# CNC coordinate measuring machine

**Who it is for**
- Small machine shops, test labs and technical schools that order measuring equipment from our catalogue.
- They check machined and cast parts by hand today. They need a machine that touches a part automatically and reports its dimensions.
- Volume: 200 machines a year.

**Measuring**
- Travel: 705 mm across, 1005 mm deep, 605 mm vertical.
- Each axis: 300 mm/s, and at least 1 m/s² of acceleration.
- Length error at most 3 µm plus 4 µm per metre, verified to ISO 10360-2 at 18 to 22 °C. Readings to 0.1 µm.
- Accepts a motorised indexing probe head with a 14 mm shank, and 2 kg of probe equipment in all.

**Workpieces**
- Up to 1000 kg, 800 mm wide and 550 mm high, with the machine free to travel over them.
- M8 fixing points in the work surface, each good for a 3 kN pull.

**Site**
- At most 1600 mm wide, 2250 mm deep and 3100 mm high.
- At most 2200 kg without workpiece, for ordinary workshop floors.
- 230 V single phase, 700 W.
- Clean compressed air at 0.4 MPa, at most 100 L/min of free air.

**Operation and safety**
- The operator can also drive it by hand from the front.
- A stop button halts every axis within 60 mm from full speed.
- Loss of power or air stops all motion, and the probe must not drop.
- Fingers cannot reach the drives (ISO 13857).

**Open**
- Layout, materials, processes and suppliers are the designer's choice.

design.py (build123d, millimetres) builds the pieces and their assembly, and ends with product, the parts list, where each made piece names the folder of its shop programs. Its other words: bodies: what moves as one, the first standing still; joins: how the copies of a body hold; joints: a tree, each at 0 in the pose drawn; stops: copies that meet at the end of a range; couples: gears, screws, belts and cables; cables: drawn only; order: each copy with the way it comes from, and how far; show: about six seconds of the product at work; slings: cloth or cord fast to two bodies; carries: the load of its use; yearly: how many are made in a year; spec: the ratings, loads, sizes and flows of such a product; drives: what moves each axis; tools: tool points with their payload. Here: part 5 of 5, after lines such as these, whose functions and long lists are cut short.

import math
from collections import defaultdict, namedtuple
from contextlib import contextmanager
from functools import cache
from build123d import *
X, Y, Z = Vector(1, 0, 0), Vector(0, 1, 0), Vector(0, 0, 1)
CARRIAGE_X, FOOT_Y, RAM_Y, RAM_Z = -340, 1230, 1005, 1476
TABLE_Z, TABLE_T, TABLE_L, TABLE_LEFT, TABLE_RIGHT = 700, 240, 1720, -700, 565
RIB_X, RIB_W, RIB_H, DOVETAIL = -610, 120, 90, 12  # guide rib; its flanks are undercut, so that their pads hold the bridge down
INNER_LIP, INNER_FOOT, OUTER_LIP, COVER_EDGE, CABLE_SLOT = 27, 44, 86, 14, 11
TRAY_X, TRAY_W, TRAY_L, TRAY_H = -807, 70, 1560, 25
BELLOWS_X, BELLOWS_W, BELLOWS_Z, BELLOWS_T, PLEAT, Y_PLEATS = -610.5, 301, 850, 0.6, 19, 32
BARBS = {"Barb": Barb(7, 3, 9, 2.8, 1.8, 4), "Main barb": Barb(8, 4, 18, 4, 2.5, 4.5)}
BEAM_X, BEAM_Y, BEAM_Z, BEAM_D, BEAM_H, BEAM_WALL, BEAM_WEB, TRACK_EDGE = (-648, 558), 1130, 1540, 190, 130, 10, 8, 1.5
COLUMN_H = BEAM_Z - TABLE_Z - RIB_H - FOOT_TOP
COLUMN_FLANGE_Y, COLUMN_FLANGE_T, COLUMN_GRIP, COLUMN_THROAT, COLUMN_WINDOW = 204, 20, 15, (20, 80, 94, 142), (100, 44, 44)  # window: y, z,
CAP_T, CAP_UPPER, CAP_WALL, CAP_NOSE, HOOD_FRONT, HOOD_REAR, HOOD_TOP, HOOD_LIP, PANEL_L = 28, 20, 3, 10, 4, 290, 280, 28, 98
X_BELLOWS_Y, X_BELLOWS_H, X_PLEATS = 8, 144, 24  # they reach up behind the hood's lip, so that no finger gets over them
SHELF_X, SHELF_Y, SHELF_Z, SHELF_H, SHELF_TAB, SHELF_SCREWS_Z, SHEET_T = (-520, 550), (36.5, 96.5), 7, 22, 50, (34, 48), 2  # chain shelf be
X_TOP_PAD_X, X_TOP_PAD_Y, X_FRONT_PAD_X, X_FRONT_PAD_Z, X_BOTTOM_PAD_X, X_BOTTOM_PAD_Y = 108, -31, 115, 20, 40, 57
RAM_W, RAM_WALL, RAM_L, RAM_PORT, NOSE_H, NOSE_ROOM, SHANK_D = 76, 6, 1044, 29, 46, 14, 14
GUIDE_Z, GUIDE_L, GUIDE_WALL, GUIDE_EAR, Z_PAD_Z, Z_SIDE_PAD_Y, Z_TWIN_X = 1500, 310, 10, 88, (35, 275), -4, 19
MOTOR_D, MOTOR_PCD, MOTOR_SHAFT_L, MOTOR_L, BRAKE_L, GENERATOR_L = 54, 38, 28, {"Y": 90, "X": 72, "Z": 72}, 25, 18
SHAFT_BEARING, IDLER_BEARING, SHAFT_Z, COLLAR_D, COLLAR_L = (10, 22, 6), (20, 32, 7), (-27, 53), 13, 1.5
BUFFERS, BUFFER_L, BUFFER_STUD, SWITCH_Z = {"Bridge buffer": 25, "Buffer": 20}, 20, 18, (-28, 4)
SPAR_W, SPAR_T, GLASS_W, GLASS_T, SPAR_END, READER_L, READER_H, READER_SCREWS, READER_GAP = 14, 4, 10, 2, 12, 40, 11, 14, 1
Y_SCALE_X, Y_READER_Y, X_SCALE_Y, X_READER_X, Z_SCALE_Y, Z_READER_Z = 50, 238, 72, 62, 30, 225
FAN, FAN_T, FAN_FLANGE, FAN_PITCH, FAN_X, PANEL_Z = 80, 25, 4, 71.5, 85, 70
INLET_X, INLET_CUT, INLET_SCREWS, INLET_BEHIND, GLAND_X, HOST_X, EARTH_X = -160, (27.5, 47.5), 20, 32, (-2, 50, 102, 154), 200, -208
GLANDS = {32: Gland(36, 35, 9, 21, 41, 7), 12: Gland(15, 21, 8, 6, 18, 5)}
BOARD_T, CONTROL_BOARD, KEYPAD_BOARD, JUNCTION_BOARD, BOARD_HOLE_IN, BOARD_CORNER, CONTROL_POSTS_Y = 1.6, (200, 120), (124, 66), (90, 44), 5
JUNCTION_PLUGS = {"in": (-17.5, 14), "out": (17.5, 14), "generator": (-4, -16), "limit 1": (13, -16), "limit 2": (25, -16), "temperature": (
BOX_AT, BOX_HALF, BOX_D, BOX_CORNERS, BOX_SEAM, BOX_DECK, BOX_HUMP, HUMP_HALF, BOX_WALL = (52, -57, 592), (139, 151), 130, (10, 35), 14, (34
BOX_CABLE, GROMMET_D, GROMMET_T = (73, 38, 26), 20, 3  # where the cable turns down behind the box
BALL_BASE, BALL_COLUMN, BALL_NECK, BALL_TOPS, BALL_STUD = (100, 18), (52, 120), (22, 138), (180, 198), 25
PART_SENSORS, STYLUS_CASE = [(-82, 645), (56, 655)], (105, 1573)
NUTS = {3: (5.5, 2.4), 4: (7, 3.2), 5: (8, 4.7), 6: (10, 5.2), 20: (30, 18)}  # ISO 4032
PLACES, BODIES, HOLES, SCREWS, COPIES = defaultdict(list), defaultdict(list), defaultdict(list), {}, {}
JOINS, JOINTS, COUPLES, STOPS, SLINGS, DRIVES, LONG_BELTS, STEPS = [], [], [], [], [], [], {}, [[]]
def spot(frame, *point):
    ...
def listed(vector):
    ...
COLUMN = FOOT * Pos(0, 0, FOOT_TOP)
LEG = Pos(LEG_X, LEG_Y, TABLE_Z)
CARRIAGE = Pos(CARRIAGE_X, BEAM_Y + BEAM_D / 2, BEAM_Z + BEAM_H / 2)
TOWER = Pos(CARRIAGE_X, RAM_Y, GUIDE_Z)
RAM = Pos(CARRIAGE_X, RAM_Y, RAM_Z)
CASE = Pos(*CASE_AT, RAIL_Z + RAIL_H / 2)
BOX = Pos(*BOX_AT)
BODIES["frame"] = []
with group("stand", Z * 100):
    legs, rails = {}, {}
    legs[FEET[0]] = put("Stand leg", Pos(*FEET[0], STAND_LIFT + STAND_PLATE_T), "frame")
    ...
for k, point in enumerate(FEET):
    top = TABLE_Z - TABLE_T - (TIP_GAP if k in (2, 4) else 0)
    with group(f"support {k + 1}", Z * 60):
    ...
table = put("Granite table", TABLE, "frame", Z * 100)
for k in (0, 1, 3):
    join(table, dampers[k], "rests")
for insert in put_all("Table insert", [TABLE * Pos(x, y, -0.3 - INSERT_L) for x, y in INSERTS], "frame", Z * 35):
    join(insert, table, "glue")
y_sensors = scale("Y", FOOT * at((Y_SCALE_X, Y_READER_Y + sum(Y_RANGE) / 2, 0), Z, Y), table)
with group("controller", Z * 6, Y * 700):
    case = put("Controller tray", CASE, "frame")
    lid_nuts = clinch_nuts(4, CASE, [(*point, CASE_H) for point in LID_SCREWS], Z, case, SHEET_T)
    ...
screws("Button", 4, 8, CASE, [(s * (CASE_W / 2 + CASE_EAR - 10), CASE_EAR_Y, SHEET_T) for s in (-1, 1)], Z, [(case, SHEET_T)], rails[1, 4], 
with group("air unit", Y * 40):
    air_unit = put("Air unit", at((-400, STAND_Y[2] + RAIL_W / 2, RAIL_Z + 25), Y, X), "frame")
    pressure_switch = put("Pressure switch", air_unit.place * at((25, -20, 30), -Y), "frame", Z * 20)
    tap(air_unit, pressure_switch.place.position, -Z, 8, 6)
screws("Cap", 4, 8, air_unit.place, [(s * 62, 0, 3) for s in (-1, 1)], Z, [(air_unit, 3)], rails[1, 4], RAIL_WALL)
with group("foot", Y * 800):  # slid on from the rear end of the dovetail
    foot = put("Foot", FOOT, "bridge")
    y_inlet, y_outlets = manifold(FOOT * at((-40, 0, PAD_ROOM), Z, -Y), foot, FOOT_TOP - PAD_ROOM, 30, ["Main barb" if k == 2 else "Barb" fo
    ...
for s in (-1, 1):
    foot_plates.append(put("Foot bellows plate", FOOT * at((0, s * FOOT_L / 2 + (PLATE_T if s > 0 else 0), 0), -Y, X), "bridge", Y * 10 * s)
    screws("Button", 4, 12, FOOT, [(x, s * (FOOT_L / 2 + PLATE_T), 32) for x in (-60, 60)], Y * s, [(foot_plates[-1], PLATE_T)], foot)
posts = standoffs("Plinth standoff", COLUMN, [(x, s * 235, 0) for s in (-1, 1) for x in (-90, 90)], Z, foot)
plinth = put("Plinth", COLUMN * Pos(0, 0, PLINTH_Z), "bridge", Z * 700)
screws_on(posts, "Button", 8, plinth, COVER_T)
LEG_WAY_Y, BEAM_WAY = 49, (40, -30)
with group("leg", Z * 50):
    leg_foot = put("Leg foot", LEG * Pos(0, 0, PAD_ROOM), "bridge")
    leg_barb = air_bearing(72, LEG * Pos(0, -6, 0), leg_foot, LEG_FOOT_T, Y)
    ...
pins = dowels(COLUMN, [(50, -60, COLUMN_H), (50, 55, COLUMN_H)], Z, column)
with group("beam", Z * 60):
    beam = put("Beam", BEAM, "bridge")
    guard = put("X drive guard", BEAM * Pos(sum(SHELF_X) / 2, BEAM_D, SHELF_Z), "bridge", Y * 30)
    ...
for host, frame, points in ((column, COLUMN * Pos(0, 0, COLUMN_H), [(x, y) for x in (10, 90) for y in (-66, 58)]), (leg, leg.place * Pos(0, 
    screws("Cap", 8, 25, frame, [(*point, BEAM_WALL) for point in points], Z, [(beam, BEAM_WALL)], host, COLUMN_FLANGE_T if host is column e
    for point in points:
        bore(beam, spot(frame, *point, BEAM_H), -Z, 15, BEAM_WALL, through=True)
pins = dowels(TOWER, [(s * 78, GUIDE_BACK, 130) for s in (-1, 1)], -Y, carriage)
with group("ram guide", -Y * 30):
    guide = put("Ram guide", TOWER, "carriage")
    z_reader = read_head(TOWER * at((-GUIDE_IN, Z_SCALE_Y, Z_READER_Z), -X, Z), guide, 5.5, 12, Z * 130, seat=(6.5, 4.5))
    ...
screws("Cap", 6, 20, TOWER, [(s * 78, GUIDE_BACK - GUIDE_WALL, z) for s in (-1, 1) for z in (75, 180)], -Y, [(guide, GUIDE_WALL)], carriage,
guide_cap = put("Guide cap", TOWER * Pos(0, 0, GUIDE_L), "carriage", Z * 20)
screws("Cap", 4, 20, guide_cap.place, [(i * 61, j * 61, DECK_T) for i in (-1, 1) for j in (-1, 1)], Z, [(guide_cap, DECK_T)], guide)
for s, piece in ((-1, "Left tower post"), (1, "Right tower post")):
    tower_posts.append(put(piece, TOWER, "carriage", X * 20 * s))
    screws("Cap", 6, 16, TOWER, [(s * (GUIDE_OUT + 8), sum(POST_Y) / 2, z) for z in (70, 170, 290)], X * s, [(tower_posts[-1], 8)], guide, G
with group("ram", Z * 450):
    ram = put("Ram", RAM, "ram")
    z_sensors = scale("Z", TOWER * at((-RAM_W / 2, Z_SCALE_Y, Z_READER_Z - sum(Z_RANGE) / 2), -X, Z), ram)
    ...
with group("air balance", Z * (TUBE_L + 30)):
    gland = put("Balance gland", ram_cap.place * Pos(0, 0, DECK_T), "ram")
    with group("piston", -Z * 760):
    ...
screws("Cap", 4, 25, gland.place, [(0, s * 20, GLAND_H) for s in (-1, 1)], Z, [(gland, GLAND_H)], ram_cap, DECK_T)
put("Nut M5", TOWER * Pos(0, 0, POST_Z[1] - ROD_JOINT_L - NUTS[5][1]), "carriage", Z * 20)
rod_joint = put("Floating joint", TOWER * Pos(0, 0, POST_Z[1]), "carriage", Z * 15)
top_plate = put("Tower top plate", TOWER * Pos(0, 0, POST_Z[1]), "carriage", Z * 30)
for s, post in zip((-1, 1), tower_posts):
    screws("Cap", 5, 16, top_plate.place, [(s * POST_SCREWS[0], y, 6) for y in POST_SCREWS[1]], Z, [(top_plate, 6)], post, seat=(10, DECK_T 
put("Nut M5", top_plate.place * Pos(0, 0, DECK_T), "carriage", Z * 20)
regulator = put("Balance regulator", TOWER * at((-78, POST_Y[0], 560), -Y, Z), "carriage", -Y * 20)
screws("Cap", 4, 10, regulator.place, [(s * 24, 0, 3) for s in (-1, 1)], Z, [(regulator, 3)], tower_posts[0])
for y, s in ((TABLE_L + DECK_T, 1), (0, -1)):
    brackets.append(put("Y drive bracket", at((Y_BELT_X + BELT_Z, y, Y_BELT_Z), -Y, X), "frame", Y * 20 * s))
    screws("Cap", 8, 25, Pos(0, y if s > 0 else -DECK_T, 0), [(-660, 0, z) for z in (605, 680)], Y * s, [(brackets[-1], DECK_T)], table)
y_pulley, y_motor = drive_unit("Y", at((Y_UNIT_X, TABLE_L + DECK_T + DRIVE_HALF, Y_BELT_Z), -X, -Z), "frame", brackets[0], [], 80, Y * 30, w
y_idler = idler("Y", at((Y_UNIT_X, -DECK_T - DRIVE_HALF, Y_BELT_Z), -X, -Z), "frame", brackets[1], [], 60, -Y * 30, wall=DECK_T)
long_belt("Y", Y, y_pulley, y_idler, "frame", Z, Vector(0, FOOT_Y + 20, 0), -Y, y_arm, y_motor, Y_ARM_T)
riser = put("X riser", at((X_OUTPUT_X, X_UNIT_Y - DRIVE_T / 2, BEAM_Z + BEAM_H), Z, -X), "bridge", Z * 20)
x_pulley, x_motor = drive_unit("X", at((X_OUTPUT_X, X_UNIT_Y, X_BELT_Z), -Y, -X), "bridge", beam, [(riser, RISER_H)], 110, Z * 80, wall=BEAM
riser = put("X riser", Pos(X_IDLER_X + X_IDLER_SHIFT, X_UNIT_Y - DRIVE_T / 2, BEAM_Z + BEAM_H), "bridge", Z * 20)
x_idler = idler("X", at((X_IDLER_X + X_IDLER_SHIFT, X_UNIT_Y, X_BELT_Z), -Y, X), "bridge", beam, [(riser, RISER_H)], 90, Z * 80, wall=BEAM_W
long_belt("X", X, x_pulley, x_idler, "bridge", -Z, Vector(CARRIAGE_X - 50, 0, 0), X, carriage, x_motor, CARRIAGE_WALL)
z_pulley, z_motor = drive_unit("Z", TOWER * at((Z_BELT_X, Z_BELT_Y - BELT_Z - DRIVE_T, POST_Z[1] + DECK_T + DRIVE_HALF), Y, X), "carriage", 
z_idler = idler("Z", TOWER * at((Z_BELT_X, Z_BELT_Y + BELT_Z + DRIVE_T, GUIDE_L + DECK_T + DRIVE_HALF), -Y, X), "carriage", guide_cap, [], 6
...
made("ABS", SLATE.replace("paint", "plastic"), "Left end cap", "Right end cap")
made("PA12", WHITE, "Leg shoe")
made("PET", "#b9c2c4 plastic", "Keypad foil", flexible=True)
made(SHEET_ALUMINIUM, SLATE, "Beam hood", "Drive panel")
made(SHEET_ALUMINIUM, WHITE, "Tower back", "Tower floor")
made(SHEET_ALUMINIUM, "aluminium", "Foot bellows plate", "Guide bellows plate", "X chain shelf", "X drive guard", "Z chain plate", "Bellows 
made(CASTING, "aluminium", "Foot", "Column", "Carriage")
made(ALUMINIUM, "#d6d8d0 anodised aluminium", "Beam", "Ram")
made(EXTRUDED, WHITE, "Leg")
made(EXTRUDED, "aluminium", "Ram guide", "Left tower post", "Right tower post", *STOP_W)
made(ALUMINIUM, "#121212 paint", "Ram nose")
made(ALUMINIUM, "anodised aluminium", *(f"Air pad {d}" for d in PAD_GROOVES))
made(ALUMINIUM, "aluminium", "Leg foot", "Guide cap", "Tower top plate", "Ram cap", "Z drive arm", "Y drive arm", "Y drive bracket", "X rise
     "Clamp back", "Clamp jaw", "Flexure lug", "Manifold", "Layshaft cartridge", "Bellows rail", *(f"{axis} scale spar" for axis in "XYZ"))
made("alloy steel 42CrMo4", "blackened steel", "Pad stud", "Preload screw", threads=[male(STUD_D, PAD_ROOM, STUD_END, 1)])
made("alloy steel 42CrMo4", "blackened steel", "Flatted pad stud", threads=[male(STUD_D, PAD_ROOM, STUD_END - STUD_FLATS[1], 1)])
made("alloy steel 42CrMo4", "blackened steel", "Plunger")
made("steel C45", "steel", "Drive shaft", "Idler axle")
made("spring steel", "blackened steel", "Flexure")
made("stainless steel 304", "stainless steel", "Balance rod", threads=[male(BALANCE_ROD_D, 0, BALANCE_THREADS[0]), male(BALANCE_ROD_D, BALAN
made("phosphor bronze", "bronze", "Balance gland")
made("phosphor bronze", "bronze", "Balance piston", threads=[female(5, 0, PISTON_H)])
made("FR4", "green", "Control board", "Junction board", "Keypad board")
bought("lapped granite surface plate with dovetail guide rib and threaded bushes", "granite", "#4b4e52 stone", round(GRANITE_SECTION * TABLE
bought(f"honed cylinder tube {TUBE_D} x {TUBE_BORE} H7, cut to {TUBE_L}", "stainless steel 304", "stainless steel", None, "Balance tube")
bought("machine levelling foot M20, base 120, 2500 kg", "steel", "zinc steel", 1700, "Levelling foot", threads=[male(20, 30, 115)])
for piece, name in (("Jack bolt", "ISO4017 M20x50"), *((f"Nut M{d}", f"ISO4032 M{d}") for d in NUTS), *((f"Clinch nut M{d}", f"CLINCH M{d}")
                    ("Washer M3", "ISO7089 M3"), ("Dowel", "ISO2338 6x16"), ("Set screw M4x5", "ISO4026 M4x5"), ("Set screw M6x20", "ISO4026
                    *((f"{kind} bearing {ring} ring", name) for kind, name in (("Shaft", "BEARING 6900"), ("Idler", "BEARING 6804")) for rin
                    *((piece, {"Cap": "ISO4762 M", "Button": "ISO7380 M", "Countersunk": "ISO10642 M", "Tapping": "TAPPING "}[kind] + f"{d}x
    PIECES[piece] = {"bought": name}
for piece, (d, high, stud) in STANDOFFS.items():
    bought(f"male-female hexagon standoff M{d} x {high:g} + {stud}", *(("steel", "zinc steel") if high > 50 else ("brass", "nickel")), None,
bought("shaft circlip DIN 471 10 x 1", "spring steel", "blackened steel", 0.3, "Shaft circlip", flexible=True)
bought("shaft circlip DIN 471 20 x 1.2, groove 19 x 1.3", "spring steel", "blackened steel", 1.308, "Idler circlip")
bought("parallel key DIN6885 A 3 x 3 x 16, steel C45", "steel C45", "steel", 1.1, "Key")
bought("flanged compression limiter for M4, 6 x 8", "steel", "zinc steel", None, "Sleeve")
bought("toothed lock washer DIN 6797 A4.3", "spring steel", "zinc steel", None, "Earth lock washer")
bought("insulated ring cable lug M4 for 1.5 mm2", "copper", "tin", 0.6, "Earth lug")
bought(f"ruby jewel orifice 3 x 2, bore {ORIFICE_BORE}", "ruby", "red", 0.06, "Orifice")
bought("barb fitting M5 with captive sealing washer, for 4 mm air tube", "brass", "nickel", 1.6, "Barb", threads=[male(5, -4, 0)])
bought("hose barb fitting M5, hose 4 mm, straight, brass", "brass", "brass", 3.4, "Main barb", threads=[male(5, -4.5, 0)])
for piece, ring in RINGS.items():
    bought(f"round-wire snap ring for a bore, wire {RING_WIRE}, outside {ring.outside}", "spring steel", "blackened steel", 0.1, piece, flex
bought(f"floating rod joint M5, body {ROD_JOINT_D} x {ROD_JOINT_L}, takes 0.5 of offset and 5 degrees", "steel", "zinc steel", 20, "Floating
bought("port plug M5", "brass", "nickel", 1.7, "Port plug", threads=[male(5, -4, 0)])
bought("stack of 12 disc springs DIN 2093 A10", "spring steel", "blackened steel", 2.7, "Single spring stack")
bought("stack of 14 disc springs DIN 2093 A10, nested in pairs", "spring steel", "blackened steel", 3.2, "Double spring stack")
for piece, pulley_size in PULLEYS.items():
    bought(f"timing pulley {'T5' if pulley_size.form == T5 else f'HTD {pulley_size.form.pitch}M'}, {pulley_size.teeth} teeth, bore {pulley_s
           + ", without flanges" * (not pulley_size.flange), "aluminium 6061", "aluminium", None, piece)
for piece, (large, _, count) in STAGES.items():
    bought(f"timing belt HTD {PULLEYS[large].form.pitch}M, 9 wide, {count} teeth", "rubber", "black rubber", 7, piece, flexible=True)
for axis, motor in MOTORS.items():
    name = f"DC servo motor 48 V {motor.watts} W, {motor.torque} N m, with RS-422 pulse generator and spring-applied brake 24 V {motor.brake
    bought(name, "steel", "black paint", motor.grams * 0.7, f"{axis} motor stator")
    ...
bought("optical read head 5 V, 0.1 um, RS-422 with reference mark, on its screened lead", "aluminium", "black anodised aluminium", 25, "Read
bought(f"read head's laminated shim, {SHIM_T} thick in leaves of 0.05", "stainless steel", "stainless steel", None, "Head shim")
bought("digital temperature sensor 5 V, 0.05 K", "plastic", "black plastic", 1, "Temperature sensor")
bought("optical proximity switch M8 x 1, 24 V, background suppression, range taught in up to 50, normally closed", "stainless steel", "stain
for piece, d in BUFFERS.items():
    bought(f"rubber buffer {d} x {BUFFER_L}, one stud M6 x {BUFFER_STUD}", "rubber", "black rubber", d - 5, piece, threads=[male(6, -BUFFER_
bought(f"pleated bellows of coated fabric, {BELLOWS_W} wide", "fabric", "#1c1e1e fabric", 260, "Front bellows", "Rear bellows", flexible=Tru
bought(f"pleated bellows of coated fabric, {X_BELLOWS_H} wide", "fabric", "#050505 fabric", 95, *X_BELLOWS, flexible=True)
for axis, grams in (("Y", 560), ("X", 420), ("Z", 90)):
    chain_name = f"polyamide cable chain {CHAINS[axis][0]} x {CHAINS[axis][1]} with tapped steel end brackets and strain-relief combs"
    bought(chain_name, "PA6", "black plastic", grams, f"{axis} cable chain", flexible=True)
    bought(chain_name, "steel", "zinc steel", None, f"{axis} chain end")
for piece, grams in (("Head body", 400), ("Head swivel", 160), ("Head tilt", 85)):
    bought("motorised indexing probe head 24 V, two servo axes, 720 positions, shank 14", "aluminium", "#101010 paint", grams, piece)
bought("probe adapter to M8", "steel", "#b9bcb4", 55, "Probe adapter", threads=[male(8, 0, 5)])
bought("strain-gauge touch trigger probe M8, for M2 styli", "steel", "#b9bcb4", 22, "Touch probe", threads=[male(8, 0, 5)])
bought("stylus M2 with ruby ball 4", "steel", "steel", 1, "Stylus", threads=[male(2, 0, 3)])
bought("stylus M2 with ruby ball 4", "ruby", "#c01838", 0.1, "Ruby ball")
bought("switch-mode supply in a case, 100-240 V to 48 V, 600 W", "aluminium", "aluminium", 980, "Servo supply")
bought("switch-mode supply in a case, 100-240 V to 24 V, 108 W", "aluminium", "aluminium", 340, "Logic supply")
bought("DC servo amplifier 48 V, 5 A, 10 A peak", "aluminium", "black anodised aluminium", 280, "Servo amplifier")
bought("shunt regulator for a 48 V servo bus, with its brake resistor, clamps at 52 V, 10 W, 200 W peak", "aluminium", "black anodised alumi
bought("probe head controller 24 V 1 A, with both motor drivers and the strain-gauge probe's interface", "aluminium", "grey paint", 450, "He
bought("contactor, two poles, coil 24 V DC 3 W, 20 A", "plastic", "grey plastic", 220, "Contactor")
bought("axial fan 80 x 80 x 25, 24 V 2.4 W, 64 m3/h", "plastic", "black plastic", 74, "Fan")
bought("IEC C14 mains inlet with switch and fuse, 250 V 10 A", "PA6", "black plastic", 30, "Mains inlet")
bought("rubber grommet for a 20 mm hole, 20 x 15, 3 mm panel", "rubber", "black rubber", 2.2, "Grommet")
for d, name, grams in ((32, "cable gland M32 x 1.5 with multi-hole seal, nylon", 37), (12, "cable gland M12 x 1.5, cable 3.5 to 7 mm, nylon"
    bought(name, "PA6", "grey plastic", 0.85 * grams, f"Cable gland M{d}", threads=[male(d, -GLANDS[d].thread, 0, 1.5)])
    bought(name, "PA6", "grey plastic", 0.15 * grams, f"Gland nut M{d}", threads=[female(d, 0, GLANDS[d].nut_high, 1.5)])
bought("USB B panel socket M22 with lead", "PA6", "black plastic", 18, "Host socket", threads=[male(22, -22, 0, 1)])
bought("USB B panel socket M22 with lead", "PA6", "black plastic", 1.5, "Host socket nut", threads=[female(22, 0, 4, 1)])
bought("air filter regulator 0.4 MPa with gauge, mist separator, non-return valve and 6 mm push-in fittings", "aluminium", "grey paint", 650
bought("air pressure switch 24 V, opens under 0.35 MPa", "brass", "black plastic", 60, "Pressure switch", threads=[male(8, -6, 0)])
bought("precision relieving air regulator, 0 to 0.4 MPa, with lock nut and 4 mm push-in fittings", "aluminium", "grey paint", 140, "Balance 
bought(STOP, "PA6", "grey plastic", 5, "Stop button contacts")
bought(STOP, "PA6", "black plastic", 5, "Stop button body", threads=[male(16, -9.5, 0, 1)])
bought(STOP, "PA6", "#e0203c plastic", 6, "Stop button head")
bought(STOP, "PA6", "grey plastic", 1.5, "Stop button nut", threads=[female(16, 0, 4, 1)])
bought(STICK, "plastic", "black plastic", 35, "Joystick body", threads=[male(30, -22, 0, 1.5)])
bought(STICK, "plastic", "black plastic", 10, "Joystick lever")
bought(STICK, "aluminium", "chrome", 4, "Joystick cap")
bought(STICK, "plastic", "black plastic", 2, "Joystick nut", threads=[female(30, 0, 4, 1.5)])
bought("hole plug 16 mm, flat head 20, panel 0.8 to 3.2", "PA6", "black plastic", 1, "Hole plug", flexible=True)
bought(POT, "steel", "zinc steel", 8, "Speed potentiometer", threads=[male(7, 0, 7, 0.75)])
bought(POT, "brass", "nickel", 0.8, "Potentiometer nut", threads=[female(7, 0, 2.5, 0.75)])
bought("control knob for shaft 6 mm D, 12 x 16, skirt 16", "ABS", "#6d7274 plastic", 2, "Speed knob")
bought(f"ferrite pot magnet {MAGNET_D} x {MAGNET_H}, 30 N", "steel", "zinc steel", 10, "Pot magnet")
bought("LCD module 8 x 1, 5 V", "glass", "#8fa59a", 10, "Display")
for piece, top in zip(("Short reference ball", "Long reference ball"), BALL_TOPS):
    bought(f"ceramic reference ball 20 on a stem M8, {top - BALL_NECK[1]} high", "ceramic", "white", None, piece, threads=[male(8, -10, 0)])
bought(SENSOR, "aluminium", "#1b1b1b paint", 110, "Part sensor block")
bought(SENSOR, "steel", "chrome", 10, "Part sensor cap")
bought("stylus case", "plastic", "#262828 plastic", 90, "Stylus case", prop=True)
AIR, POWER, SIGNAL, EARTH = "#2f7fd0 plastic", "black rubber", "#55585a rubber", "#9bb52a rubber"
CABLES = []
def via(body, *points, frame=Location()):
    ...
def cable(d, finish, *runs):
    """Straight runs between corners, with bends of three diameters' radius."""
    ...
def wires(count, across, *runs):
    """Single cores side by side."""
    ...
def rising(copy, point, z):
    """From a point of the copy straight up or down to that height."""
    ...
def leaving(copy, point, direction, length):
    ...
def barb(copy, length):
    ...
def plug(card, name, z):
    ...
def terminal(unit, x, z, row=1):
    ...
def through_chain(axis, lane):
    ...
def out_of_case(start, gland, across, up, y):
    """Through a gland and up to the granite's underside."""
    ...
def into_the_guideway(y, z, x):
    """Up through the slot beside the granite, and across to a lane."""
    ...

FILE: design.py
def up_the_guideway(y, lane, window_y, row=0):
    """From under the granite, through the Y chain and the column's window, in its lower or upper row."""
    x, z = TRAY_X + lane, WINDOW_ROWS[row]
    chain = through_chain("Y", lane)
    return into_the_guideway(y, 670, x) + via("frame", (x, 1300, 670)) + chain + via("bridge", (x, window_y, chain[-1].at.Z), (x, window_y, z))


def along_the_beam(throat_y, lane, x):
    """Up through the column's throat and the X chain, and up again at that x of the carriage, to cross over the belt and under the hood's lip."""
    chain = through_chain("X", lane)
    y = chain[0].at.Y
    return via("bridge", (THROAT_X, throat_y, BEAM_Z - 60), (THROAT_X, throat_y, X_CHAIN_Z), (SHELF_X[0] + 30, y, X_CHAIN_Z)) + chain + over_the_belt(chain, x)

def over_the_belt(chain, x):
    _, y, z = chain[-1].at
    return via("carriage", (CARRIAGE_X + x, y, z), (CARRIAGE_X + x, y, CROSSING_Z))


def into_the_tower(x, z, top):
    return via("carriage", (CARRIAGE_X + x, TOWER_LANE, z), (CARRIAGE_X + x, TOWER_LANE, top))


def to_the_ram(lane, z, top, behind_the_belt=True):
    """Between the Z belt's runs to the front of the tower, down into the Z chain, and out of it above the ram's cap."""
    chain = through_chain("Z", lane)
    x, y, _ = chain[0].at
    return via("carriage", *[(x, TOWER_LANE, z)] * behind_the_belt, (x, y, z)) + chain + via("ram", (chain[-1].at.X, y, top))


def behind(switch, length):
    return leaving(switch, (0, 0, SWITCH_Z[0]), -Z, length)


def lug(copy, length):
    return leaving(copy, (17, 0, 1.65), X, length)


UNDER, TOWER_LANE, X_CHAIN_Z = TABLE_Z - TABLE_T - 20, RAM_Y + 107, through_chain("X", 0)[0].at.Z
WINDOW_ROWS, THROAT_X, CROSSING_Z = [COLUMN.position.Z + COLUMN_WINDOW[1] - drop for drop in (11, 1)], RIB_X + COLUMN_THROAT[1] - 13, BEAM_Z + HOOD_TOP - HOOD_LIP - 14
SLOT_X, Y_MOTOR_Y = TABLE_LEFT - CABLE_SLOT / 2, y_motor[0].place.position.Y
servo_supply, logic_supply, contactor, head_controller = (units[piece][0] for piece in ("Servo supply", "Logic supply", "Contactor", "Head controller"))
amplifiers = dict(zip("YXZ", units["Servo amplifier"]))

# ---- in the controller
for unit, x, offset in ((logic_supply, -30, 6), (servo_supply, -35, -6)):
    cable(6, POWER, leaving(inlet, (offset, -14, -INLET_BEHIND), -Z, 18), terminal(unit, x, inlet.place.position.Z + 14)[::-1])
cable(3, EARTH, leaving(inlet, (0, 18, -INLET_BEHIND), -Z, 15), via("frame", (INLET_X + 12, 125, 25), frame=CASE), lug(earth_lugs[0], 43)[::-1])
cable(3, EARTH, lug(earth_lugs[1], 75), via("frame", (-116, 110, 108), (-60, 110, 108), (-60, 80, 120), frame=CASE), lug(lid_lug, 23)[::-1])
cable(5, POWER, terminal(servo_supply, 40, 320), terminal(contactor, -14, 320)[::-1])
cable(4, POWER, terminal(logic_supply, 20, 250), plug(control, "supply", 250)[::-1])
cable(3, POWER, terminal(logic_supply, 35, 295), via("frame", (-26, 1225, 295), (144, 1190, 295)), terminal(contactor, -20, 295)[::-1])
cable(3, POWER, terminal(contactor, 20, 322), via("frame", (185, 1300, 322)), terminal(head_controller, 20, 322)[::-1])
cable(4, SIGNAL, plug(control, "head controller", 282), via("frame", (-77, 1340, 282)), terminal(head_controller, 0, 282)[::-1])
cable(4, SIGNAL, plug(control, "host", 270), leaving(host_socket, (0, 0, -22), -Z, 40)[::-1])
wires(2, X, plug(control, "contactor", 280), terminal(contactor, 14, 280)[::-1])
wires(2, X, via("frame", (24, 37, FAN_T), (24, 37, 60), frame=fan.place * Rot(0, 0, 180)), plug(control, "fan", 299)[::-1])
for k, (axis, amplifier) in enumerate(amplifiers.items()):
    cable(5, POWER, terminal(contactor, 7 * k - 6, 313 - 6 * k), terminal(amplifier, -10, 313 - 6 * k)[::-1])
    cable(3, SIGNAL, plug(control, f"{axis} amplifier", 290), terminal(amplifier, 0, 290)[::-1])
cable(5, POWER, terminal(contactor, 1, 280, 2), terminal(units["Shunt regulator"][0], 4, 280)[::-1])

# ---- on the frame
cable(6, POWER, out_of_case(terminal(amplifiers["Y"], 10, 296), 3, -4, -3, 1535), into_the_guideway(1535, 545, -785), via("frame", (-785, Y_MOTOR_Y, 545)), rising(y_motor[0], (MOTOR_D / 2, 0, 15 - MOTOR_L["Y"]), 545)[::-1])
cable(4, SIGNAL, out_of_case(plug(control, "generator", 250), 0, -5, -4, 1525), into_the_guideway(1525, 520, -775), via("frame", (-775, Y_MOTOR_Y, 520)), rising(y_motor[2], (22, 0, -9), 520)[::-1])
cable(3, SIGNAL, out_of_case(plug(control, "brake", 250), 3, 6, 4, 1463), into_the_guideway(1463, 527, -795), via("frame", (-795, Y_MOTOR_Y, 527)), rising(y_motor[3], (25, 0, -17), 527)[::-1])
for k, (y, z) in enumerate(((1477, 535), (1519, 512))):
    tail = behind(switches["Y"][k], 20)
    x, turn, _ = tail[1].at
    cable(3, SIGNAL, out_of_case(plug(control, f"limit {k + 1}", 285), 2, 6 - 4 * k, 5 + 2 * k, y), into_the_guideway(y, z, -725), via("frame", (-725, turn, z), (x, turn, z)), tail[::-1])
cable(2, SIGNAL, out_of_case(plug(control, "temperature", 268), 2, 6, 0, 1514), into_the_guideway(1514, 532, -765), via("frame", (-765, 1729, 532), (-549, 1729, 532), (-549, 1729, 795)),
      leaving(y_sensors[1], (0, -4, 1), -Y, 7)[::-1])
cable(4, SIGNAL, out_of_case(plug(control, "stop", 282), 0, -4, 4, 1472), into_the_guideway(1472, 520, -732), via("frame", (-732, -54, 520), (-530, -54, 520)), leaving(guide_stop, (0, 0, -28), -Z, 15)[::-1])
cable(4, SIGNAL, out_of_case(plug(control, "air", 294), 0, 4, 4, 1460)[:-1], via("frame", (-23, 1460, 325)), rising(pressure_switch, (0, 0, 40), 325)[::-1])
cable(5, POWER, out_of_case(plug(control, "box", 263), 0, 3, -5, 1568), via("frame", (BOX_AT[0] + BOX_CABLE[0], 1000, 380)),
      via("frame", (*BOX_CABLE[:2], -260), BOX_CABLE, (BOX_CABLE[0], -22, BOX_CABLE[2]), frame=BOX), plug(keypad, "cable", BOX_AT[2] + BOX_CABLE[2])[::-1])
for k, (sensor, s) in enumerate(zip(part_sensors, (1, -1))):
    x, y = -17 - 3 * s, PART_SENSORS[k][1]
    cable(2, POWER, out_of_case(plug(control, f"part {k + 1}", 263), 2, 5 * k, -6, 1640 + 5 * k), via("frame", (x, TABLE_L + 5, UNDER), (x, TABLE_L + 5, TABLE_Z + 3), (x, y, TABLE_Z + 3)),
          via("frame", (21 * s, 0, 3), frame=sensor.place))
for near, far in (y_sensors, x_sensors, z_sensors):  # the two sensors of a scale share one bus
    cable(1.5, SIGNAL, leaving(near, (1, 4, 0.9), X + Y, 2), leaving(far, (-1, 4, 0.9), Y - X, 2)[::-1])

# ---- in the joystick box
for name, cores, copy, point, z in (("left stick", 4, sticks[0][0], (0, 0, -22), 7), ("right stick", 4, sticks[1][0], (0, 0, -22), 7), ("knob", 3, potentiometer, (0, 0, -8.5), 22),
                                    ("display", 4, display, (0, 0, -6), 26), ("stop", 2, box_stop, (0, 0, -28), 14)):
    wires(cores, X, plug(keypad, name, BOX_AT[2] + z), rising(copy, point, BOX_AT[2] + z)[::-1])

# ---- to the bridge and the carriage
LOWER_ROW, UPPER_ROW = WINDOW_ROWS
cable(6, AIR, via("frame", (50, 0, 28), (85, 0, 28), frame=air_unit.place), via("frame", (-315, 1508, UNDER)), up_the_guideway(1508, -3, 1316),
      via("bridge", (RIB_X + FOOT_WAYS[0][0], 1316, LOWER_ROW), (RIB_X + FOOT_WAYS[0][0], FOOT_Y + FOOT_WAYS[0][1], LOWER_ROW)), barb(y_inlet, 33)[::-1])
cable(6, POWER, out_of_case(terminal(amplifiers["X"], 10, 296), 3, 4, -3, 1500), up_the_guideway(1500, 4.5, 1324), via("bridge", (-610, 1324, LOWER_ROW), (-580, 1334, 1480), (-580, 1334, 1600)),
      rising(x_motor[0], (0, MOTOR_D / 2, 15 - MOTOR_L["X"]), 1660)[::-1])
cable(6, POWER, out_of_case(terminal(amplifiers["Z"], 10, 296), 3, -1, 4, 1492), up_the_guideway(1492, 12, 1331.5), via("bridge", (-535, 1331.5, LOWER_ROW)), along_the_beam(1361, 5.5, 30),
      into_the_tower(30, CROSSING_Z, 2714), rising(z_motor[0], (0, -MOTOR_D / 2, 15 - MOTOR_L["Z"]), 2714)[::-1])
cable(8, SIGNAL, out_of_case(plug(control, "trunk", 312), 2, -3, 1, 1483), up_the_guideway(1483, 22, 1340), via("bridge", (-610, 1340, LOWER_ROW), (-568, 1362, 1480), (-568, 1362, 1800)), plug(bridge_board, "in", 1800)[::-1])
trunk_chain = through_chain("X", 17)
cable(8, SIGNAL, plug(bridge_board, "out", 1790), via("bridge", *((-550, trunk_chain[0].at.Y, z) for z in (1790, X_CHAIN_Z))), trunk_chain, over_the_belt(trunk_chain, JUNCTION_PLUGS["in"][0]),
      plug(carriage_board, "in", CROSSING_Z)[::-1])
cable(4, SIGNAL, out_of_case(plug(control, "Y head", 250), 1, -4, -4, 1608), up_the_guideway(1608, -9.5, 1348, 1), via("bridge", (RIB_X + Y_SCALE_X, 1348, UPPER_ROW)),
      leaving(y_reader, (-READER_L / 2, 0, -6), -X, Y_READER_Y - READER_L / 2 - FOOT_WAYS[3][1])[::-1])
cable(4, SIGNAL, out_of_case(plug(control, "X head", 244), 1, 4, -4, 1620), up_the_guideway(1620, -19.5, 1326, 1), via("bridge", (-570, 1326, UPPER_ROW)), along_the_beam(1331, -20, CARRIAGE_WAYS[3][0]),
      via("carriage", (CARRIAGE_X + CARRIAGE_WAYS[3][0], x_reader.place.position.Y, CROSSING_Z)), leaving(x_reader, (-READER_L / 2, 0, -6), -X, X_READER_X - READER_L / 2 - CARRIAGE_WAYS[3][0])[::-1])
cable(4, SIGNAL, rising(x_motor[2], (0, -22, -9), 1782), plug(bridge_board, "generator", 1782)[::-1])
cable(3, SIGNAL, rising(x_motor[3], (0, -25, -17), 1776), plug(bridge_board, "brake", 1776)[::-1])
tails = [behind(switch, length) for switch, length in zip(switches["X"], (12, 53))]
cable(3, SIGNAL, tails[0], via("bridge", (*tuple(tails[0][1].at)[:2], 1781)), plug(bridge_board, "limit 1", 1781)[::-1])
cable(3, SIGNAL, tails[1], via("bridge", (tails[1][1].at.X, 1164, 1630), (-600, 1164, 1630), (-600, 1164, 1715)), plug(bridge_board, "limit 2", 1715)[::-1])
cable(2, SIGNAL, leaving(x_sensors[0], (0, 4, 1), Y, 8), via("bridge", (-570, 1309, 1675), (-570, 1236, 1675), (-570, 1236, 1705), (-638, 1236, 1705)), plug(bridge_board, "temperature", 1705)[::-1])

# ---- into the tower
for name, d, x, crossing, z, end in (("generator", 4, 39, 1768, 2708, (z_motor[2], (0, -22, -9))), ("brake", 3, 47, 1762, 2720, (z_motor[3], (0, -25, -17)))):
    cable(d, SIGNAL, plug(carriage_board, name, crossing), into_the_tower(x, crossing, z), rising(*end, z)[::-1])
for k, switch in enumerate(switches["Z"]):
    tail, crossing = behind(switch, 14), 1750 + 5 * k
    cable(3, SIGNAL, plug(carriage_board, f"limit {k + 1}", crossing), into_the_tower(tail[1].at.X - CARRIAGE_X - 8, crossing, tail[1].at.Z), tail[::-1])
cable(4, SIGNAL, out_of_case(plug(control, "Z head", 256), 1, 4, 3, 1614), up_the_guideway(1614, -14.5, 1333, 1), via("bridge", (-580, 1333, UPPER_ROW)), along_the_beam(1337, -15, 14),
      into_the_tower(14, CROSSING_Z, 1836), via("carriage", (-326, 1061, 1836), (-389, 1061, 1836)), rising(z_reader, (READER_L / 2, 0, -7), 1836)[::-1])
cable(5, SIGNAL, out_of_case(terminal(head_controller, -20, 305), 1, -4, 4, 1627), up_the_guideway(1627, -25, 1318, 1), via("bridge", (-550, 1318, UPPER_ROW)), along_the_beam(1344, -9.5, 22),
      into_the_tower(22, CROSSING_Z, 1950), to_the_ram(-6.5, 2368, 2590), via("ram", (0, -RAM_PORT, RAM_L + 70), (0, -RAM_PORT, RAM_L - 40), (0, -20, 60), (0, -20, -NOSE_H), frame=RAM))
cable(2, SIGNAL, plug(carriage_board, "temperature", 1742), into_the_tower(8, 1742, 1930), to_the_ram(0.5, 2352, 2556),
      via("ram", (-381, 945.5, 2556), (-383, 1029, 2556)), leaving(z_sensors[1], (4, -3, 1), X, 10)[::-1])

# ---- air to the pads
for outlet, pad, turn in ((0, 4, 30), (7, 1, -90), (3, 5, 70), (4, 2, -80)):
    first, last = barb(y_outlets[outlet], 13 if pad in (1, 4) else 56), barb(y_barbs[pad], 30)
    x, y, z = first[1].at + Y * turn
    side = RIB_X + math.copysign(RIB_W / 2 + 9, last[0].at.X - RIB_X)
    cable(4, AIR, first, via("bridge", (x, y, z), (side, y, z), (last[0].at.X, y, last[0].at.Z)), last[::-1])
for outlet, pad in ((1, 3), (6, 0)):
    cable(4, AIR, barb(y_outlets[outlet], 23), barb(y_barbs[pad], 30)[::-1])
cable(4, AIR, barb(y_outlets[5], 43), via("bridge", (*FOOT_WAYS[1], -32), (*FOOT_WAYS[1], 60), (*BEAM_WAY, COLUMN_H - 60), (*BEAM_WAY, COLUMN_H + 35), frame=COLUMN),
      via("bridge", (0, -8, 875), (0, -8, 780), (0, LEG_WAY_Y + 1.8, 80), frame=LEG), barb(leg_barb, 12)[::-1])
cable(6, AIR, barb(y_outlets[2], 34), via("bridge", (*FOOT_WAYS[2], -32), (*FOOT_WAYS[2], 66), frame=COLUMN), via("bridge", (-620, 1310, 1100), (-630, 1360, 1250)), along_the_beam(1352, -2.5, CARRIAGE_WAYS[2][0]),
      via("carriage", (CARRIAGE_X + CARRIAGE_WAYS[2][0], x_inlet.place.position.Y, CROSSING_Z)), barb(x_inlet, 27)[::-1])
down_the_front = lambda x, z: [(x, -104, 75), (x, -104, z)]
for outlet, pad, points in ((8, 0, [(-20, X_TOP_PAD_Y, 72)]), (1, 2, [(50, X_TOP_PAD_Y, 72)]), (7, 1, down_the_front(-10, 20)), (2, 3, down_the_front(40, 20)),
                            (5, 4, [*down_the_front(10, -74), (10, -70, -74), (-X_BOTTOM_PAD_X, -20, -72)]), (4, 5, [*down_the_front(20, -74), (20, -70, -74), (X_BOTTOM_PAD_X, -20, -72)]),
                            (0, 6, [(60, 15, 77), (86, 15, 77), (86, 102, 77), (0, 102, 77)])):
    cable(4, AIR, barb(x_outlets[outlet], 0)[:1], via("carriage", *points, frame=CARRIAGE), barb(x_barbs[pad], 0)[:1])
cable(4, AIR, barb(x_outlets[3], 91), via("carriage", (-310, 1167, 1726), (-290, 1100, 1726), (-290, 1100, 1845), (-290, 985, 1845)), rising(z_inlet, (0, 0, BARBS["Barb"].tip), 1845)[::-1])
cable(4, AIR, barb(x_outlets[6], 91), via("carriage", (-340, 1167, 1726), (-333, 1102, 1726), (-333, 1102, 1895), (-396, 1102, 1895), (-396, 1005, 1895)), rising(regulator, (-16, 0, 18), 1930)[::-1])
cable(4, AIR, rising(regulator, (16, 0, 18), 2338), to_the_ram(7, 2338, 2572, False), via("ram", (-386, 952, 2572), (-386, 952, 2539)), barb(balance_barb, 13)[::-1])
for outlet, pad, sides in zip(z_outlets, (2, 3, 0, 1, 4, 8, 5, 7, 6), (0, 1, 2, 2, 3, 3, 2, 1, 0)):  # round the ram, side by side
    start, end = barb(outlet, 0)[:1], barb(z_barbs[pad], 0)[:1]
    z = start[0].at.Z
    around = [spot(TOWER, i * 49, j * 49, z - GUIDE_Z) for i, j in ((-1, -1), (-1, 1), (1, 1))]
    cable(4, AIR, start, via("carriage", *around[:sides], (end[0].at.X, end[0].at.Y, z)), end)

if __name__ == "__main__":
    assembly = Compound(children=[
        *copies("Stand leg", make_stand_leg()),  # Stand leg
        *copies("Stand long rail", make_stand_rail("Stand long rail")),  # Stand long rail
        *copies("Stand end rail", make_stand_rail("Stand end rail")),  # Stand end rail
        *copies("Stand short rail", make_stand_rail("Stand short rail")),  # Stand short rail
        *copies("Stand middle rail", make_stand_rail("Stand middle rail")),  # Stand middle rail
        *copies("Stand plate", make_stand_plate()),  # Stand plate
        *copies("Levelling foot", make_levelling_foot()),  # Levelling foot
        *copies("Nut M20", make_nut(20, *NUTS[20])),  # Nut M20
        *copies("Jack bolt", make_jack_bolt()),  # Jack bolt
        *copies("Support cup", make_support_cup()),  # Support cup
        *copies("Damping pad", make_damping_pad()),  # Damping pad
        *copies("Controller tray", make_controller_tray()),  # Controller tray
        *copies("Clinch nut M4", make_clinch_nut(4)),  # Clinch nut M4
        *copies("Mains inlet", make_mains_inlet()),  # Mains inlet
        *copies("Nut M3", make_nut(3, *NUTS[3])),  # Nut M3
        *copies("Earth lock washer", make_washer(4.3, 8)),  # Earth lock washer
        *copies("Nut M4", make_nut(4, *NUTS[4])),  # Nut M4
        *copies("Earth lug", make_earth_lug()),  # Earth lug
        *copies("Cable gland M32", make_cable_gland(32)),  # Cable gland M32
        *copies("Gland nut M32", make_nut(32, *GLANDS[32][4:])),  # Gland nut M32
        *copies("Host socket", make_host_socket()),  # Host socket
        *copies("Host socket nut", make_ring_nut(22, 28)),  # Host socket nut
        *copies("Fan", make_fan()),  # Fan
        *copies("Servo supply", make_unit("Servo supply")),  # Servo supply
        *copies("Logic supply", make_unit("Logic supply")),  # Logic supply
        *copies("Contactor", make_unit("Contactor")),  # Contactor
        *copies("Head controller", make_unit("Head controller")),  # Head controller
        *copies("Servo amplifier", make_unit("Servo amplifier")),  # Servo amplifier
        *copies("Shunt regulator", make_unit("Shunt regulator")),  # Shunt regulator
        *copies("Board standoff", make_standoff("Board standoff")),  # Board standoff
        *copies("Control board", make_board("Control board", CONTROL_BOARD)),  # Control board
        *copies("Controller lid", make_controller_lid()),  # Controller lid
        *copies("Air unit", make_air_unit()),  # Air unit
        *copies("Pressure switch", make_pressure_switch()),  # Pressure switch
        *copies("Granite table", make_granite_table()),  # Granite table
        *copies("Table insert", make_table_insert()),  # Table insert
        *copies("Y scale spar", make_scale_spar("Y")),  # Y scale spar
        *copies("Y glass scale", make_glass_scale("Y")),  # Y glass scale
        *copies("Temperature sensor", make_temperature_sensor()),  # Temperature sensor
        *copies("Foot", make_foot()),  # Foot
        *copies("Manifold", make_manifold()),  # Manifold
        *copies("Barb", make_barb("Barb")),  # Barb
        *copies("Main barb", make_barb("Main barb")),  # Main barb
        *copies("Port plug", make_port_plug()),  # Port plug
        *copies("Read head", make_read_head()),  # Read head
        *copies("Head shim", make_head_shim()),  # Head shim
        *copies("Dowel", make_dowel()),  # Dowel
        *copies("Column", make_column()),  # Column
        *copies("Pad stud", make_pad_stud()),  # Pad stud
        *copies("Flatted pad stud", make_flatted_pad_stud()),  # Flatted pad stud
        *copies("Stud nut", make_nut(16, 24, 8)),  # Stud nut
        *copies("Orifice", make_orifice()),  # Orifice
        *copies("Pad ring", make_wire_ring("Pad ring")),  # Pad ring
        *copies("Air pad 80", make_air_pad(80)),  # Air pad 80
        *copies("Preload screw", make_preload_screw()),  # Preload screw
        *copies("Double spring stack", make_spring_stack("Double spring stack")),  # Double spring stack
        *copies("Plunger", make_plunger()),  # Plunger
        *copies("Plunger ring", make_wire_ring("Plunger ring")),  # Plunger ring
        *copies("Y drive arm", make_y_drive_arm()),  # Y drive arm
        *copies("Foot bellows plate", make_foot_bellows_plate()),  # Foot bellows plate
        *copies("Plinth standoff", make_standoff("Plinth standoff")),  # Plinth standoff
        *copies("Plinth", make_plinth()),  # Plinth
        *copies("Leg foot", make_leg_foot()),  # Leg foot
        *copies("Air pad 72", make_air_pad(72)),  # Air pad 72
        *copies("Leg", make_leg()),  # Leg
        *copies("Leg shoe", make_leg_shoe()),  # Leg shoe
        *copies("Beam", make_beam()),  # Beam
        *copies("X drive guard", make_x_drive_guard()),  # X drive guard
        *copies("X scale spar", make_scale_spar("X")),  # X scale spar
        *copies("X glass scale", make_glass_scale("X")),  # X glass scale
        *copies("Carriage", make_carriage()),  # Carriage
        *copies("Air pad 60", make_air_pad(60)),  # Air pad 60
        *copies("Ram guide", make_ram_guide()),  # Ram guide
        *copies("Air pad 36", make_air_pad(36)),  # Air pad 36
        *copies("Single spring stack", make_spring_stack("Single spring stack")),  # Single spring stack
        *copies("Air pad 50", make_air_pad(50)),  # Air pad 50
        *copies("Guide cap", make_guide_cap()),  # Guide cap
        *copies("Left tower post", make_tower_post("Left tower post", -1)),  # Left tower post
        *copies("Right tower post", make_tower_post("Right tower post", 1)),  # Right tower post
        *copies("Ram", make_ram()),  # Ram
        *copies("Z scale spar", make_scale_spar("Z")),  # Z scale spar
        *copies("Z glass scale", make_glass_scale("Z")),  # Z glass scale
        *copies("Ram nose", make_ram_nose()),  # Ram nose
        *copies("Ram cap", make_ram_cap()),  # Ram cap
        *copies("Z drive arm", make_z_drive_arm()),  # Z drive arm
        *copies("Balance gland", make_balance_gland()),  # Balance gland
        *copies("Balance rod", make_balance_rod()),  # Balance rod
        *copies("Balance piston", make_balance_piston()),  # Balance piston
        *copies("Balance tube", make_balance_tube()),  # Balance tube
        *copies("Floating joint", make_floating_joint()),  # Floating joint
        *copies("Nut M5", make_nut(5, *NUTS[5])),  # Nut M5
        *copies("Tower top plate", make_tower_top_plate()),  # Tower top plate
        *copies("Balance regulator", make_balance_regulator()),  # Balance regulator
        *copies("Y drive bracket", make_y_drive_bracket()),  # Y drive bracket
        *copies("Drive housing", make_drive_housing()),  # Drive housing
        *copies("Layshaft cartridge", make_layshaft_cartridge()),  # Layshaft cartridge
        *copies("Set screw M6x20", make_set_screw(6, 20)),  # Set screw M6x20
        *copies("Shaft bearing outer ring", make_bearing_ring(SHAFT_BEARING, True)),  # Shaft bearing outer ring
        *copies("Shaft bearing inner ring", make_bearing_ring(SHAFT_BEARING, False)),  # Shaft bearing inner ring
        *copies("Drive shaft", make_drive_shaft()),  # Drive shaft
        *copies("Shaft circlip", make_shaft_circlip()),  # Shaft circlip
        *copies("Key", make_key()),  # Key
        *copies("Output wheel", make_pulley("Output wheel")),  # Output wheel
        *copies("Set screw M4x5", make_set_screw(4, 5)),  # Set screw M4x5
        *copies("Layshaft pinion", make_pulley("Layshaft pinion")),  # Layshaft pinion
        *copies("Drive pulley", make_pulley("Drive pulley")),  # Drive pulley
        *copies("Layshaft wheel", make_pulley("Layshaft wheel")),  # Layshaft wheel
        *copies("Y motor stator", make_motor_stator("Y")),  # Y motor stator
        *copies("Y motor rotor", make_motor_rotor("Y")),  # Y motor rotor
        *copies("Y pulse generator", make_pulse_generator()),  # Y pulse generator
        *copies("Y brake", make_brake()),  # Y brake
        *copies("Washer M3", make_washer(3.2, 7)),  # Washer M3
        *copies("Motor pulley", make_pulley("Motor pulley")),  # Motor pulley
        *copies("First stage belt", make_stage_belt("First stage belt")),  # First stage belt
        *copies("Second stage belt", make_stage_belt("Second stage belt")),  # Second stage belt
        *copies("Idler block", make_idler_block()),  # Idler block
        *copies("Idler wheel", make_idler_wheel()),  # Idler wheel
        *copies("Idler bearing outer ring", make_bearing_ring(IDLER_BEARING, True)),  # Idler bearing outer ring
        *copies("Idler bearing inner ring", make_bearing_ring(IDLER_BEARING, False)),  # Idler bearing inner ring
        *copies("Idler axle", make_idler_axle()),  # Idler axle
        *copies("Idler circlip", make_external_circlip_ring()),  # Idler circlip
        *copies("Clamp back", make_clamp_back()),  # Clamp back
        *copies("Flexure", make_flexure()),  # Flexure
        *copies("Flexure lug", make_flexure_lug()),  # Flexure lug
        *copies("Y belt", make_long_belt("Y")),  # Y belt
        *copies("Clamp jaw", make_clamp_jaw()),  # Clamp jaw
        *copies("X riser", make_x_riser()),  # X riser
        *copies("X motor stator", make_motor_stator("X")),  # X motor stator
        *copies("X motor rotor", make_motor_rotor("X")),  # X motor rotor
        *copies("X pulse generator", make_pulse_generator()),  # X pulse generator
        *copies("X brake", make_brake()),  # X brake
        *copies("X belt", make_long_belt("X")),  # X belt
        *copies("Z motor stator", make_motor_stator("Z")),  # Z motor stator
        *copies("Z motor rotor", make_motor_rotor("Z")),  # Z motor rotor
        *copies("Z pulse generator", make_pulse_generator()),  # Z pulse generator
        *copies("Z brake", make_brake()),  # Z brake
        *copies("Z belt", make_long_belt("Z")),  # Z belt
        *copies("Bridge stop block", make_stop_block("Bridge stop block")),  # Bridge stop block
        *copies("Stop block", make_stop_block("Stop block")),  # Stop block
        *copies("Bridge buffer", make_buffer("Bridge buffer")),  # Bridge buffer
        *copies("Nut M6", make_nut(6, *NUTS[6])),  # Nut M6
        *copies("Limit switch", make_limit_switch()),  # Limit switch
        *copies("Switch nut", make_nut(8, 13, 4)),  # Switch nut
        *copies("Buffer", make_buffer("Buffer")),  # Buffer
        *copies("Tray bracket", make_tray_bracket()),  # Tray bracket
        *copies("Y chain tray", make_y_chain_tray()),  # Y chain tray
        *copies("X chain shelf", make_x_chain_shelf()),  # X chain shelf
        *copies("X chain bracket", make_x_chain_bracket()),  # X chain bracket
        *copies("Z chain bracket", make_z_chain_bracket()),  # Z chain bracket
        *copies("Z chain plate", make_z_chain_plate()),  # Z chain plate
        *copies("Y cable chain", make_cable_chain("Y")),  # Y cable chain
        *copies("Y chain end", make_chain_end("Y")),  # Y chain end
        *copies("X cable chain", make_cable_chain("X")),  # X cable chain
        *copies("X chain end", make_chain_end("X")),  # X chain end
        *copies("Z cable chain", make_cable_chain("Z")),  # Z cable chain
        *copies("Z chain end", make_chain_end("Z")),  # Z chain end
        *copies("Junction board", make_board("Junction board", JUNCTION_BOARD)),  # Junction board
        *copies("Inner guideway cover", make_inner_guideway_cover()),  # Inner guideway cover
        *copies("Guide bellows plate", make_guide_bellows_plate()),  # Guide bellows plate
        *copies("Bellows rail", make_bellows_rail()),  # Bellows rail
        *copies("Front bellows", make_bellows(FOOT_Y - FOOT_END, BELLOWS_W, Y_PLEATS)),  # Front bellows
        *copies("Rear bellows", make_bellows(TABLE_L - FOOT_Y - FOOT_END, BELLOWS_W, Y_PLEATS)),  # Rear bellows
        *copies("Outer guideway cover", make_outer_guideway_cover()),  # Outer guideway cover
        *copies("End cover standoff", make_standoff("End cover standoff")),  # End cover standoff
        *copies("Guideway end cover", make_guideway_end_cover()),  # Guideway end cover
        *copies("Stop button body", make_stop_button("body")),  # Stop button body
        *copies("Stop button head", make_stop_button("head")),  # Stop button head
        *copies("Stop button nut", make_ring_nut(16, 20)),  # Stop button nut
        *copies("Stop button contacts", make_stop_button("contacts")),  # Stop button contacts
        *copies("Hole plug", make_hole_plug()),  # Hole plug
        *copies("Shell standoff", make_standoff("Shell standoff")),  # Shell standoff
        *copies("Inner column shell", make_column_shell("Inner column shell", 1)),  # Inner column shell
        *copies("Outer column shell", make_column_shell("Outer column shell", -1)),  # Outer column shell
        *copies("Right end cap", make_end_cap("Right end cap", 1)),  # Right end cap
        *copies("Sleeve", make_sleeve()),  # Sleeve
        *copies("Drive panel", make_drive_panel()),  # Drive panel
        *copies("Bellows frame", make_bellows_frame()),  # Bellows frame
        *copies("Left X bellows", make_bellows(X_BELLOWS["Left X bellows"][1] - X_BELLOWS["Left X bellows"][0], X_BELLOWS_H, X_PLEATS)),  # Left X bellows
        *copies("Right X bellows", make_bellows(X_BELLOWS["Right X bellows"][1] - X_BELLOWS["Right X bellows"][0], X_BELLOWS_H, X_PLEATS)),  # Right X bellows
        *copies("Beam hood", make_beam_hood()),  # Beam hood
        *copies("Clinch nut M3", make_clinch_nut(3)),  # Clinch nut M3
        *copies("Left end cap", make_end_cap("Left end cap", -1)),  # Left end cap
        *copies("Tower floor", make_tower_floor()),  # Tower floor
        *copies("Tower back", make_tower_back()),  # Tower back
        *copies("Tower front", make_tower_front()),  # Tower front
        *copies("Left wing", make_wing("Left wing", -1)),  # Left wing
        *copies("Right wing", make_wing("Right wing", 1)),  # Right wing
        *copies("Head body", make_head_body()),  # Head body
        *copies("Head swivel", make_head_swivel()),  # Head swivel
        *copies("Head tilt", make_head_tilt()),  # Head tilt
        *copies("Probe adapter", make_probe_adapter()),  # Probe adapter
        *copies("Touch probe", make_touch_probe()),  # Touch probe
        *copies("Stylus", make_stylus()),  # Stylus
        *copies("Ruby ball", make_ruby_ball()),  # Ruby ball
        *copies("Box holder", make_box_holder()),  # Box holder
        *copies("Grommet", make_grommet()),  # Grommet
        *copies("Box lid", make_box_lid()),  # Box lid
        *copies("Joystick body", make_joystick("body")),  # Joystick body
        *copies("Joystick lever", make_joystick("lever")),  # Joystick lever
        *copies("Joystick cap", make_joystick("cap")),  # Joystick cap
        *copies("Joystick nut", make_ring_nut(30, 37)),  # Joystick nut
        *copies("Cable gland M12", make_cable_gland(12)),  # Cable gland M12
        *copies("Gland nut M12", make_nut(12, *GLANDS[12][4:])),  # Gland nut M12
        *copies("Speed potentiometer", make_speed_potentiometer()),  # Speed potentiometer
        *copies("Potentiometer nut", make_nut(7, 10, 2.5)),  # Potentiometer nut
        *copies("Speed knob", make_speed_knob()),  # Speed knob
        *copies("Display", make_display()),  # Display
        *copies("Keypad board", make_board("Keypad board", KEYPAD_BOARD)),  # Keypad board
        *copies("Keypad foil", make_keypad_foil()),  # Keypad foil
        *copies("Box base", make_box_base()),  # Box base
        *copies("Pot magnet", make_pot_magnet()),  # Pot magnet
        *copies("Ball stand", make_ball_stand()),  # Ball stand
        *copies("Set screw M8x25", make_set_screw(8, BALL_STUD)),  # Set screw M8x25
        *copies("Short reference ball", make_reference_ball(BALL_TOPS[0])),  # Short reference ball
        *copies("Long reference ball", make_reference_ball(BALL_TOPS[1])),  # Long reference ball
        *copies("Part sensor block", make_part_sensor("block")),  # Part sensor block
        *copies("Part sensor cap", make_part_sensor("cap")),  # Part sensor cap
        *copies("Stylus case", make_stylus_case()),  # Stylus case
        *copies("Button screw M3x4", make_screw("Button", 3, 4)),  # Button screw M3x4
        *copies("Button screw M3x6", make_screw("Button", 3, 6)),  # Button screw M3x6
        *copies("Button screw M3x8", make_screw("Button", 3, 8)),  # Button screw M3x8
        *copies("Button screw M3x10", make_screw("Button", 3, 10)),  # Button screw M3x10
        *copies("Button screw M4x6", make_screw("Button", 4, 6)),  # Button screw M4x6
        *copies("Button screw M4x8", make_screw("Button", 4, 8)),  # Button screw M4x8
        *copies("Button screw M4x10", make_screw("Button", 4, 10)),  # Button screw M4x10
        *copies("Button screw M4x12", make_screw("Button", 4, 12)),  # Button screw M4x12
        *copies("Button screw M4x14", make_screw("Button", 4, 14)),  # Button screw M4x14
        *copies("Button screw M5x8", make_screw("Button", 5, 8)),  # Button screw M5x8
        *copies("Button screw M5x10", make_screw("Button", 5, 10)),  # Button screw M5x10
        *copies("Button screw M5x12", make_screw("Button", 5, 12)),  # Button screw M5x12
        *copies("Button screw M6x12", make_screw("Button", 6, 12)),  # Button screw M6x12
        *copies("Cap screw M3x6", make_screw("Cap", 3, 6)),  # Cap screw M3x6
        *copies("Cap screw M3x12", make_screw("Cap", 3, 12)),  # Cap screw M3x12
        *copies("Cap screw M3x16", make_screw("Cap", 3, 16)),  # Cap screw M3x16
        *copies("Cap screw M3x20", make_screw("Cap", 3, 20)),  # Cap screw M3x20
        *copies("Cap screw M3x30", make_screw("Cap", 3, 30)),  # Cap screw M3x30
        *copies("Cap screw M4x8", make_screw("Cap", 4, 8)),  # Cap screw M4x8
        *copies("Cap screw M4x10", make_screw("Cap", 4, 10)),  # Cap screw M4x10
        *copies("Cap screw M4x16", make_screw("Cap", 4, 16)),  # Cap screw M4x16
        *copies("Cap screw M4x20", make_screw("Cap", 4, 20)),  # Cap screw M4x20
        *copies("Cap screw M4x25", make_screw("Cap", 4, 25)),  # Cap screw M4x25
        *copies("Cap screw M4x50", make_screw("Cap", 4, 50)),  # Cap screw M4x50
        *copies("Cap screw M5x16", make_screw("Cap", 5, 16)),  # Cap screw M5x16
        *copies("Cap screw M5x20", make_screw("Cap", 5, 20)),  # Cap screw M5x20
        *copies("Cap screw M6x16", make_screw("Cap", 6, 16)),  # Cap screw M6x16
        *copies("Cap screw M6x20", make_screw("Cap", 6, 20)),  # Cap screw M6x20
        *copies("Cap screw M6x40", make_screw("Cap", 6, 40)),  # Cap screw M6x40
        *copies("Cap screw M6x60", make_screw("Cap", 6, 60)),  # Cap screw M6x60
        *copies("Cap screw M6x80", make_screw("Cap", 6, 80)),  # Cap screw M6x80
        *copies("Cap screw M6x90", make_screw("Cap", 6, 90)),  # Cap screw M6x90
        *copies("Cap screw M6x110", make_screw("Cap", 6, 110)),  # Cap screw M6x110

        *copies("Cap screw M8x25", make_screw("Cap", 8, 25)),  # Cap screw M8x25
        *copies("Cap screw M8x30", make_screw("Cap", 8, 30)),  # Cap screw M8x30
        *copies("Countersunk screw M3x8", make_screw("Countersunk", 3, 8)),  # Countersunk screw M3x8
        *copies("Countersunk screw M3x10", make_screw("Countersunk", 3, 10)),  # Countersunk screw M3x10
        *copies("Tapping screw 2.2x6.5", make_screw("Tapping", 2.2, 6.5)),  # Tapping screw 2.2x6.5
        *copies("Tapping screw 2.9x13", make_screw("Tapping", 2.9, 13)),  # Tapping screw 2.9x13
    ])

product = {
    "name": "Moving-bridge CNC coordinate measuring machine, 705 x 1005 x 605",
    "yearly": 200,
    "pieces": PIECES,
    "bodies": dict(BODIES),
    "joins": JOINS,
    "joints": JOINTS,
    "stops": STOPS,
    "couples": COUPLES,
    "slings": SLINGS,
    "drives": DRIVES,
    "tools": [{"on": "Head body-1", "at": listed(TIP), "payload_kg": 2}],
    "cables": CABLES,
    "order": STEPS[0],
    "carries": [{"on": ["Granite table-1"], "newtons": 9810}],
    "show": [{"move": {"Y": -285, "X": 476}, "seconds": 1.8}, {"move": {"Z": -317}, "seconds": 1.2}, {"move": {"Z": -200}, "seconds": 0.6},
             {"move": {"tilt": 90, "swivel": -90, "X": 400, "Y": -620}, "seconds": 2}, {"move": {"Z": -520}, "seconds": 1.2}, {"move": {"Z": 0}, "seconds": 1.8}],
    "spec": {"size": [1436, 2020, 2730], "grams": 1950000, "volts": 230, "watts": 700,
             "flows": [{"of": "air", "bar": 4, "in": listed(spot(y_inlet.place, 0, 0, 16)), "out": listed(spot(y_outlets[0].place, 0, 0, 8)), "bore": 1.5}]},
}
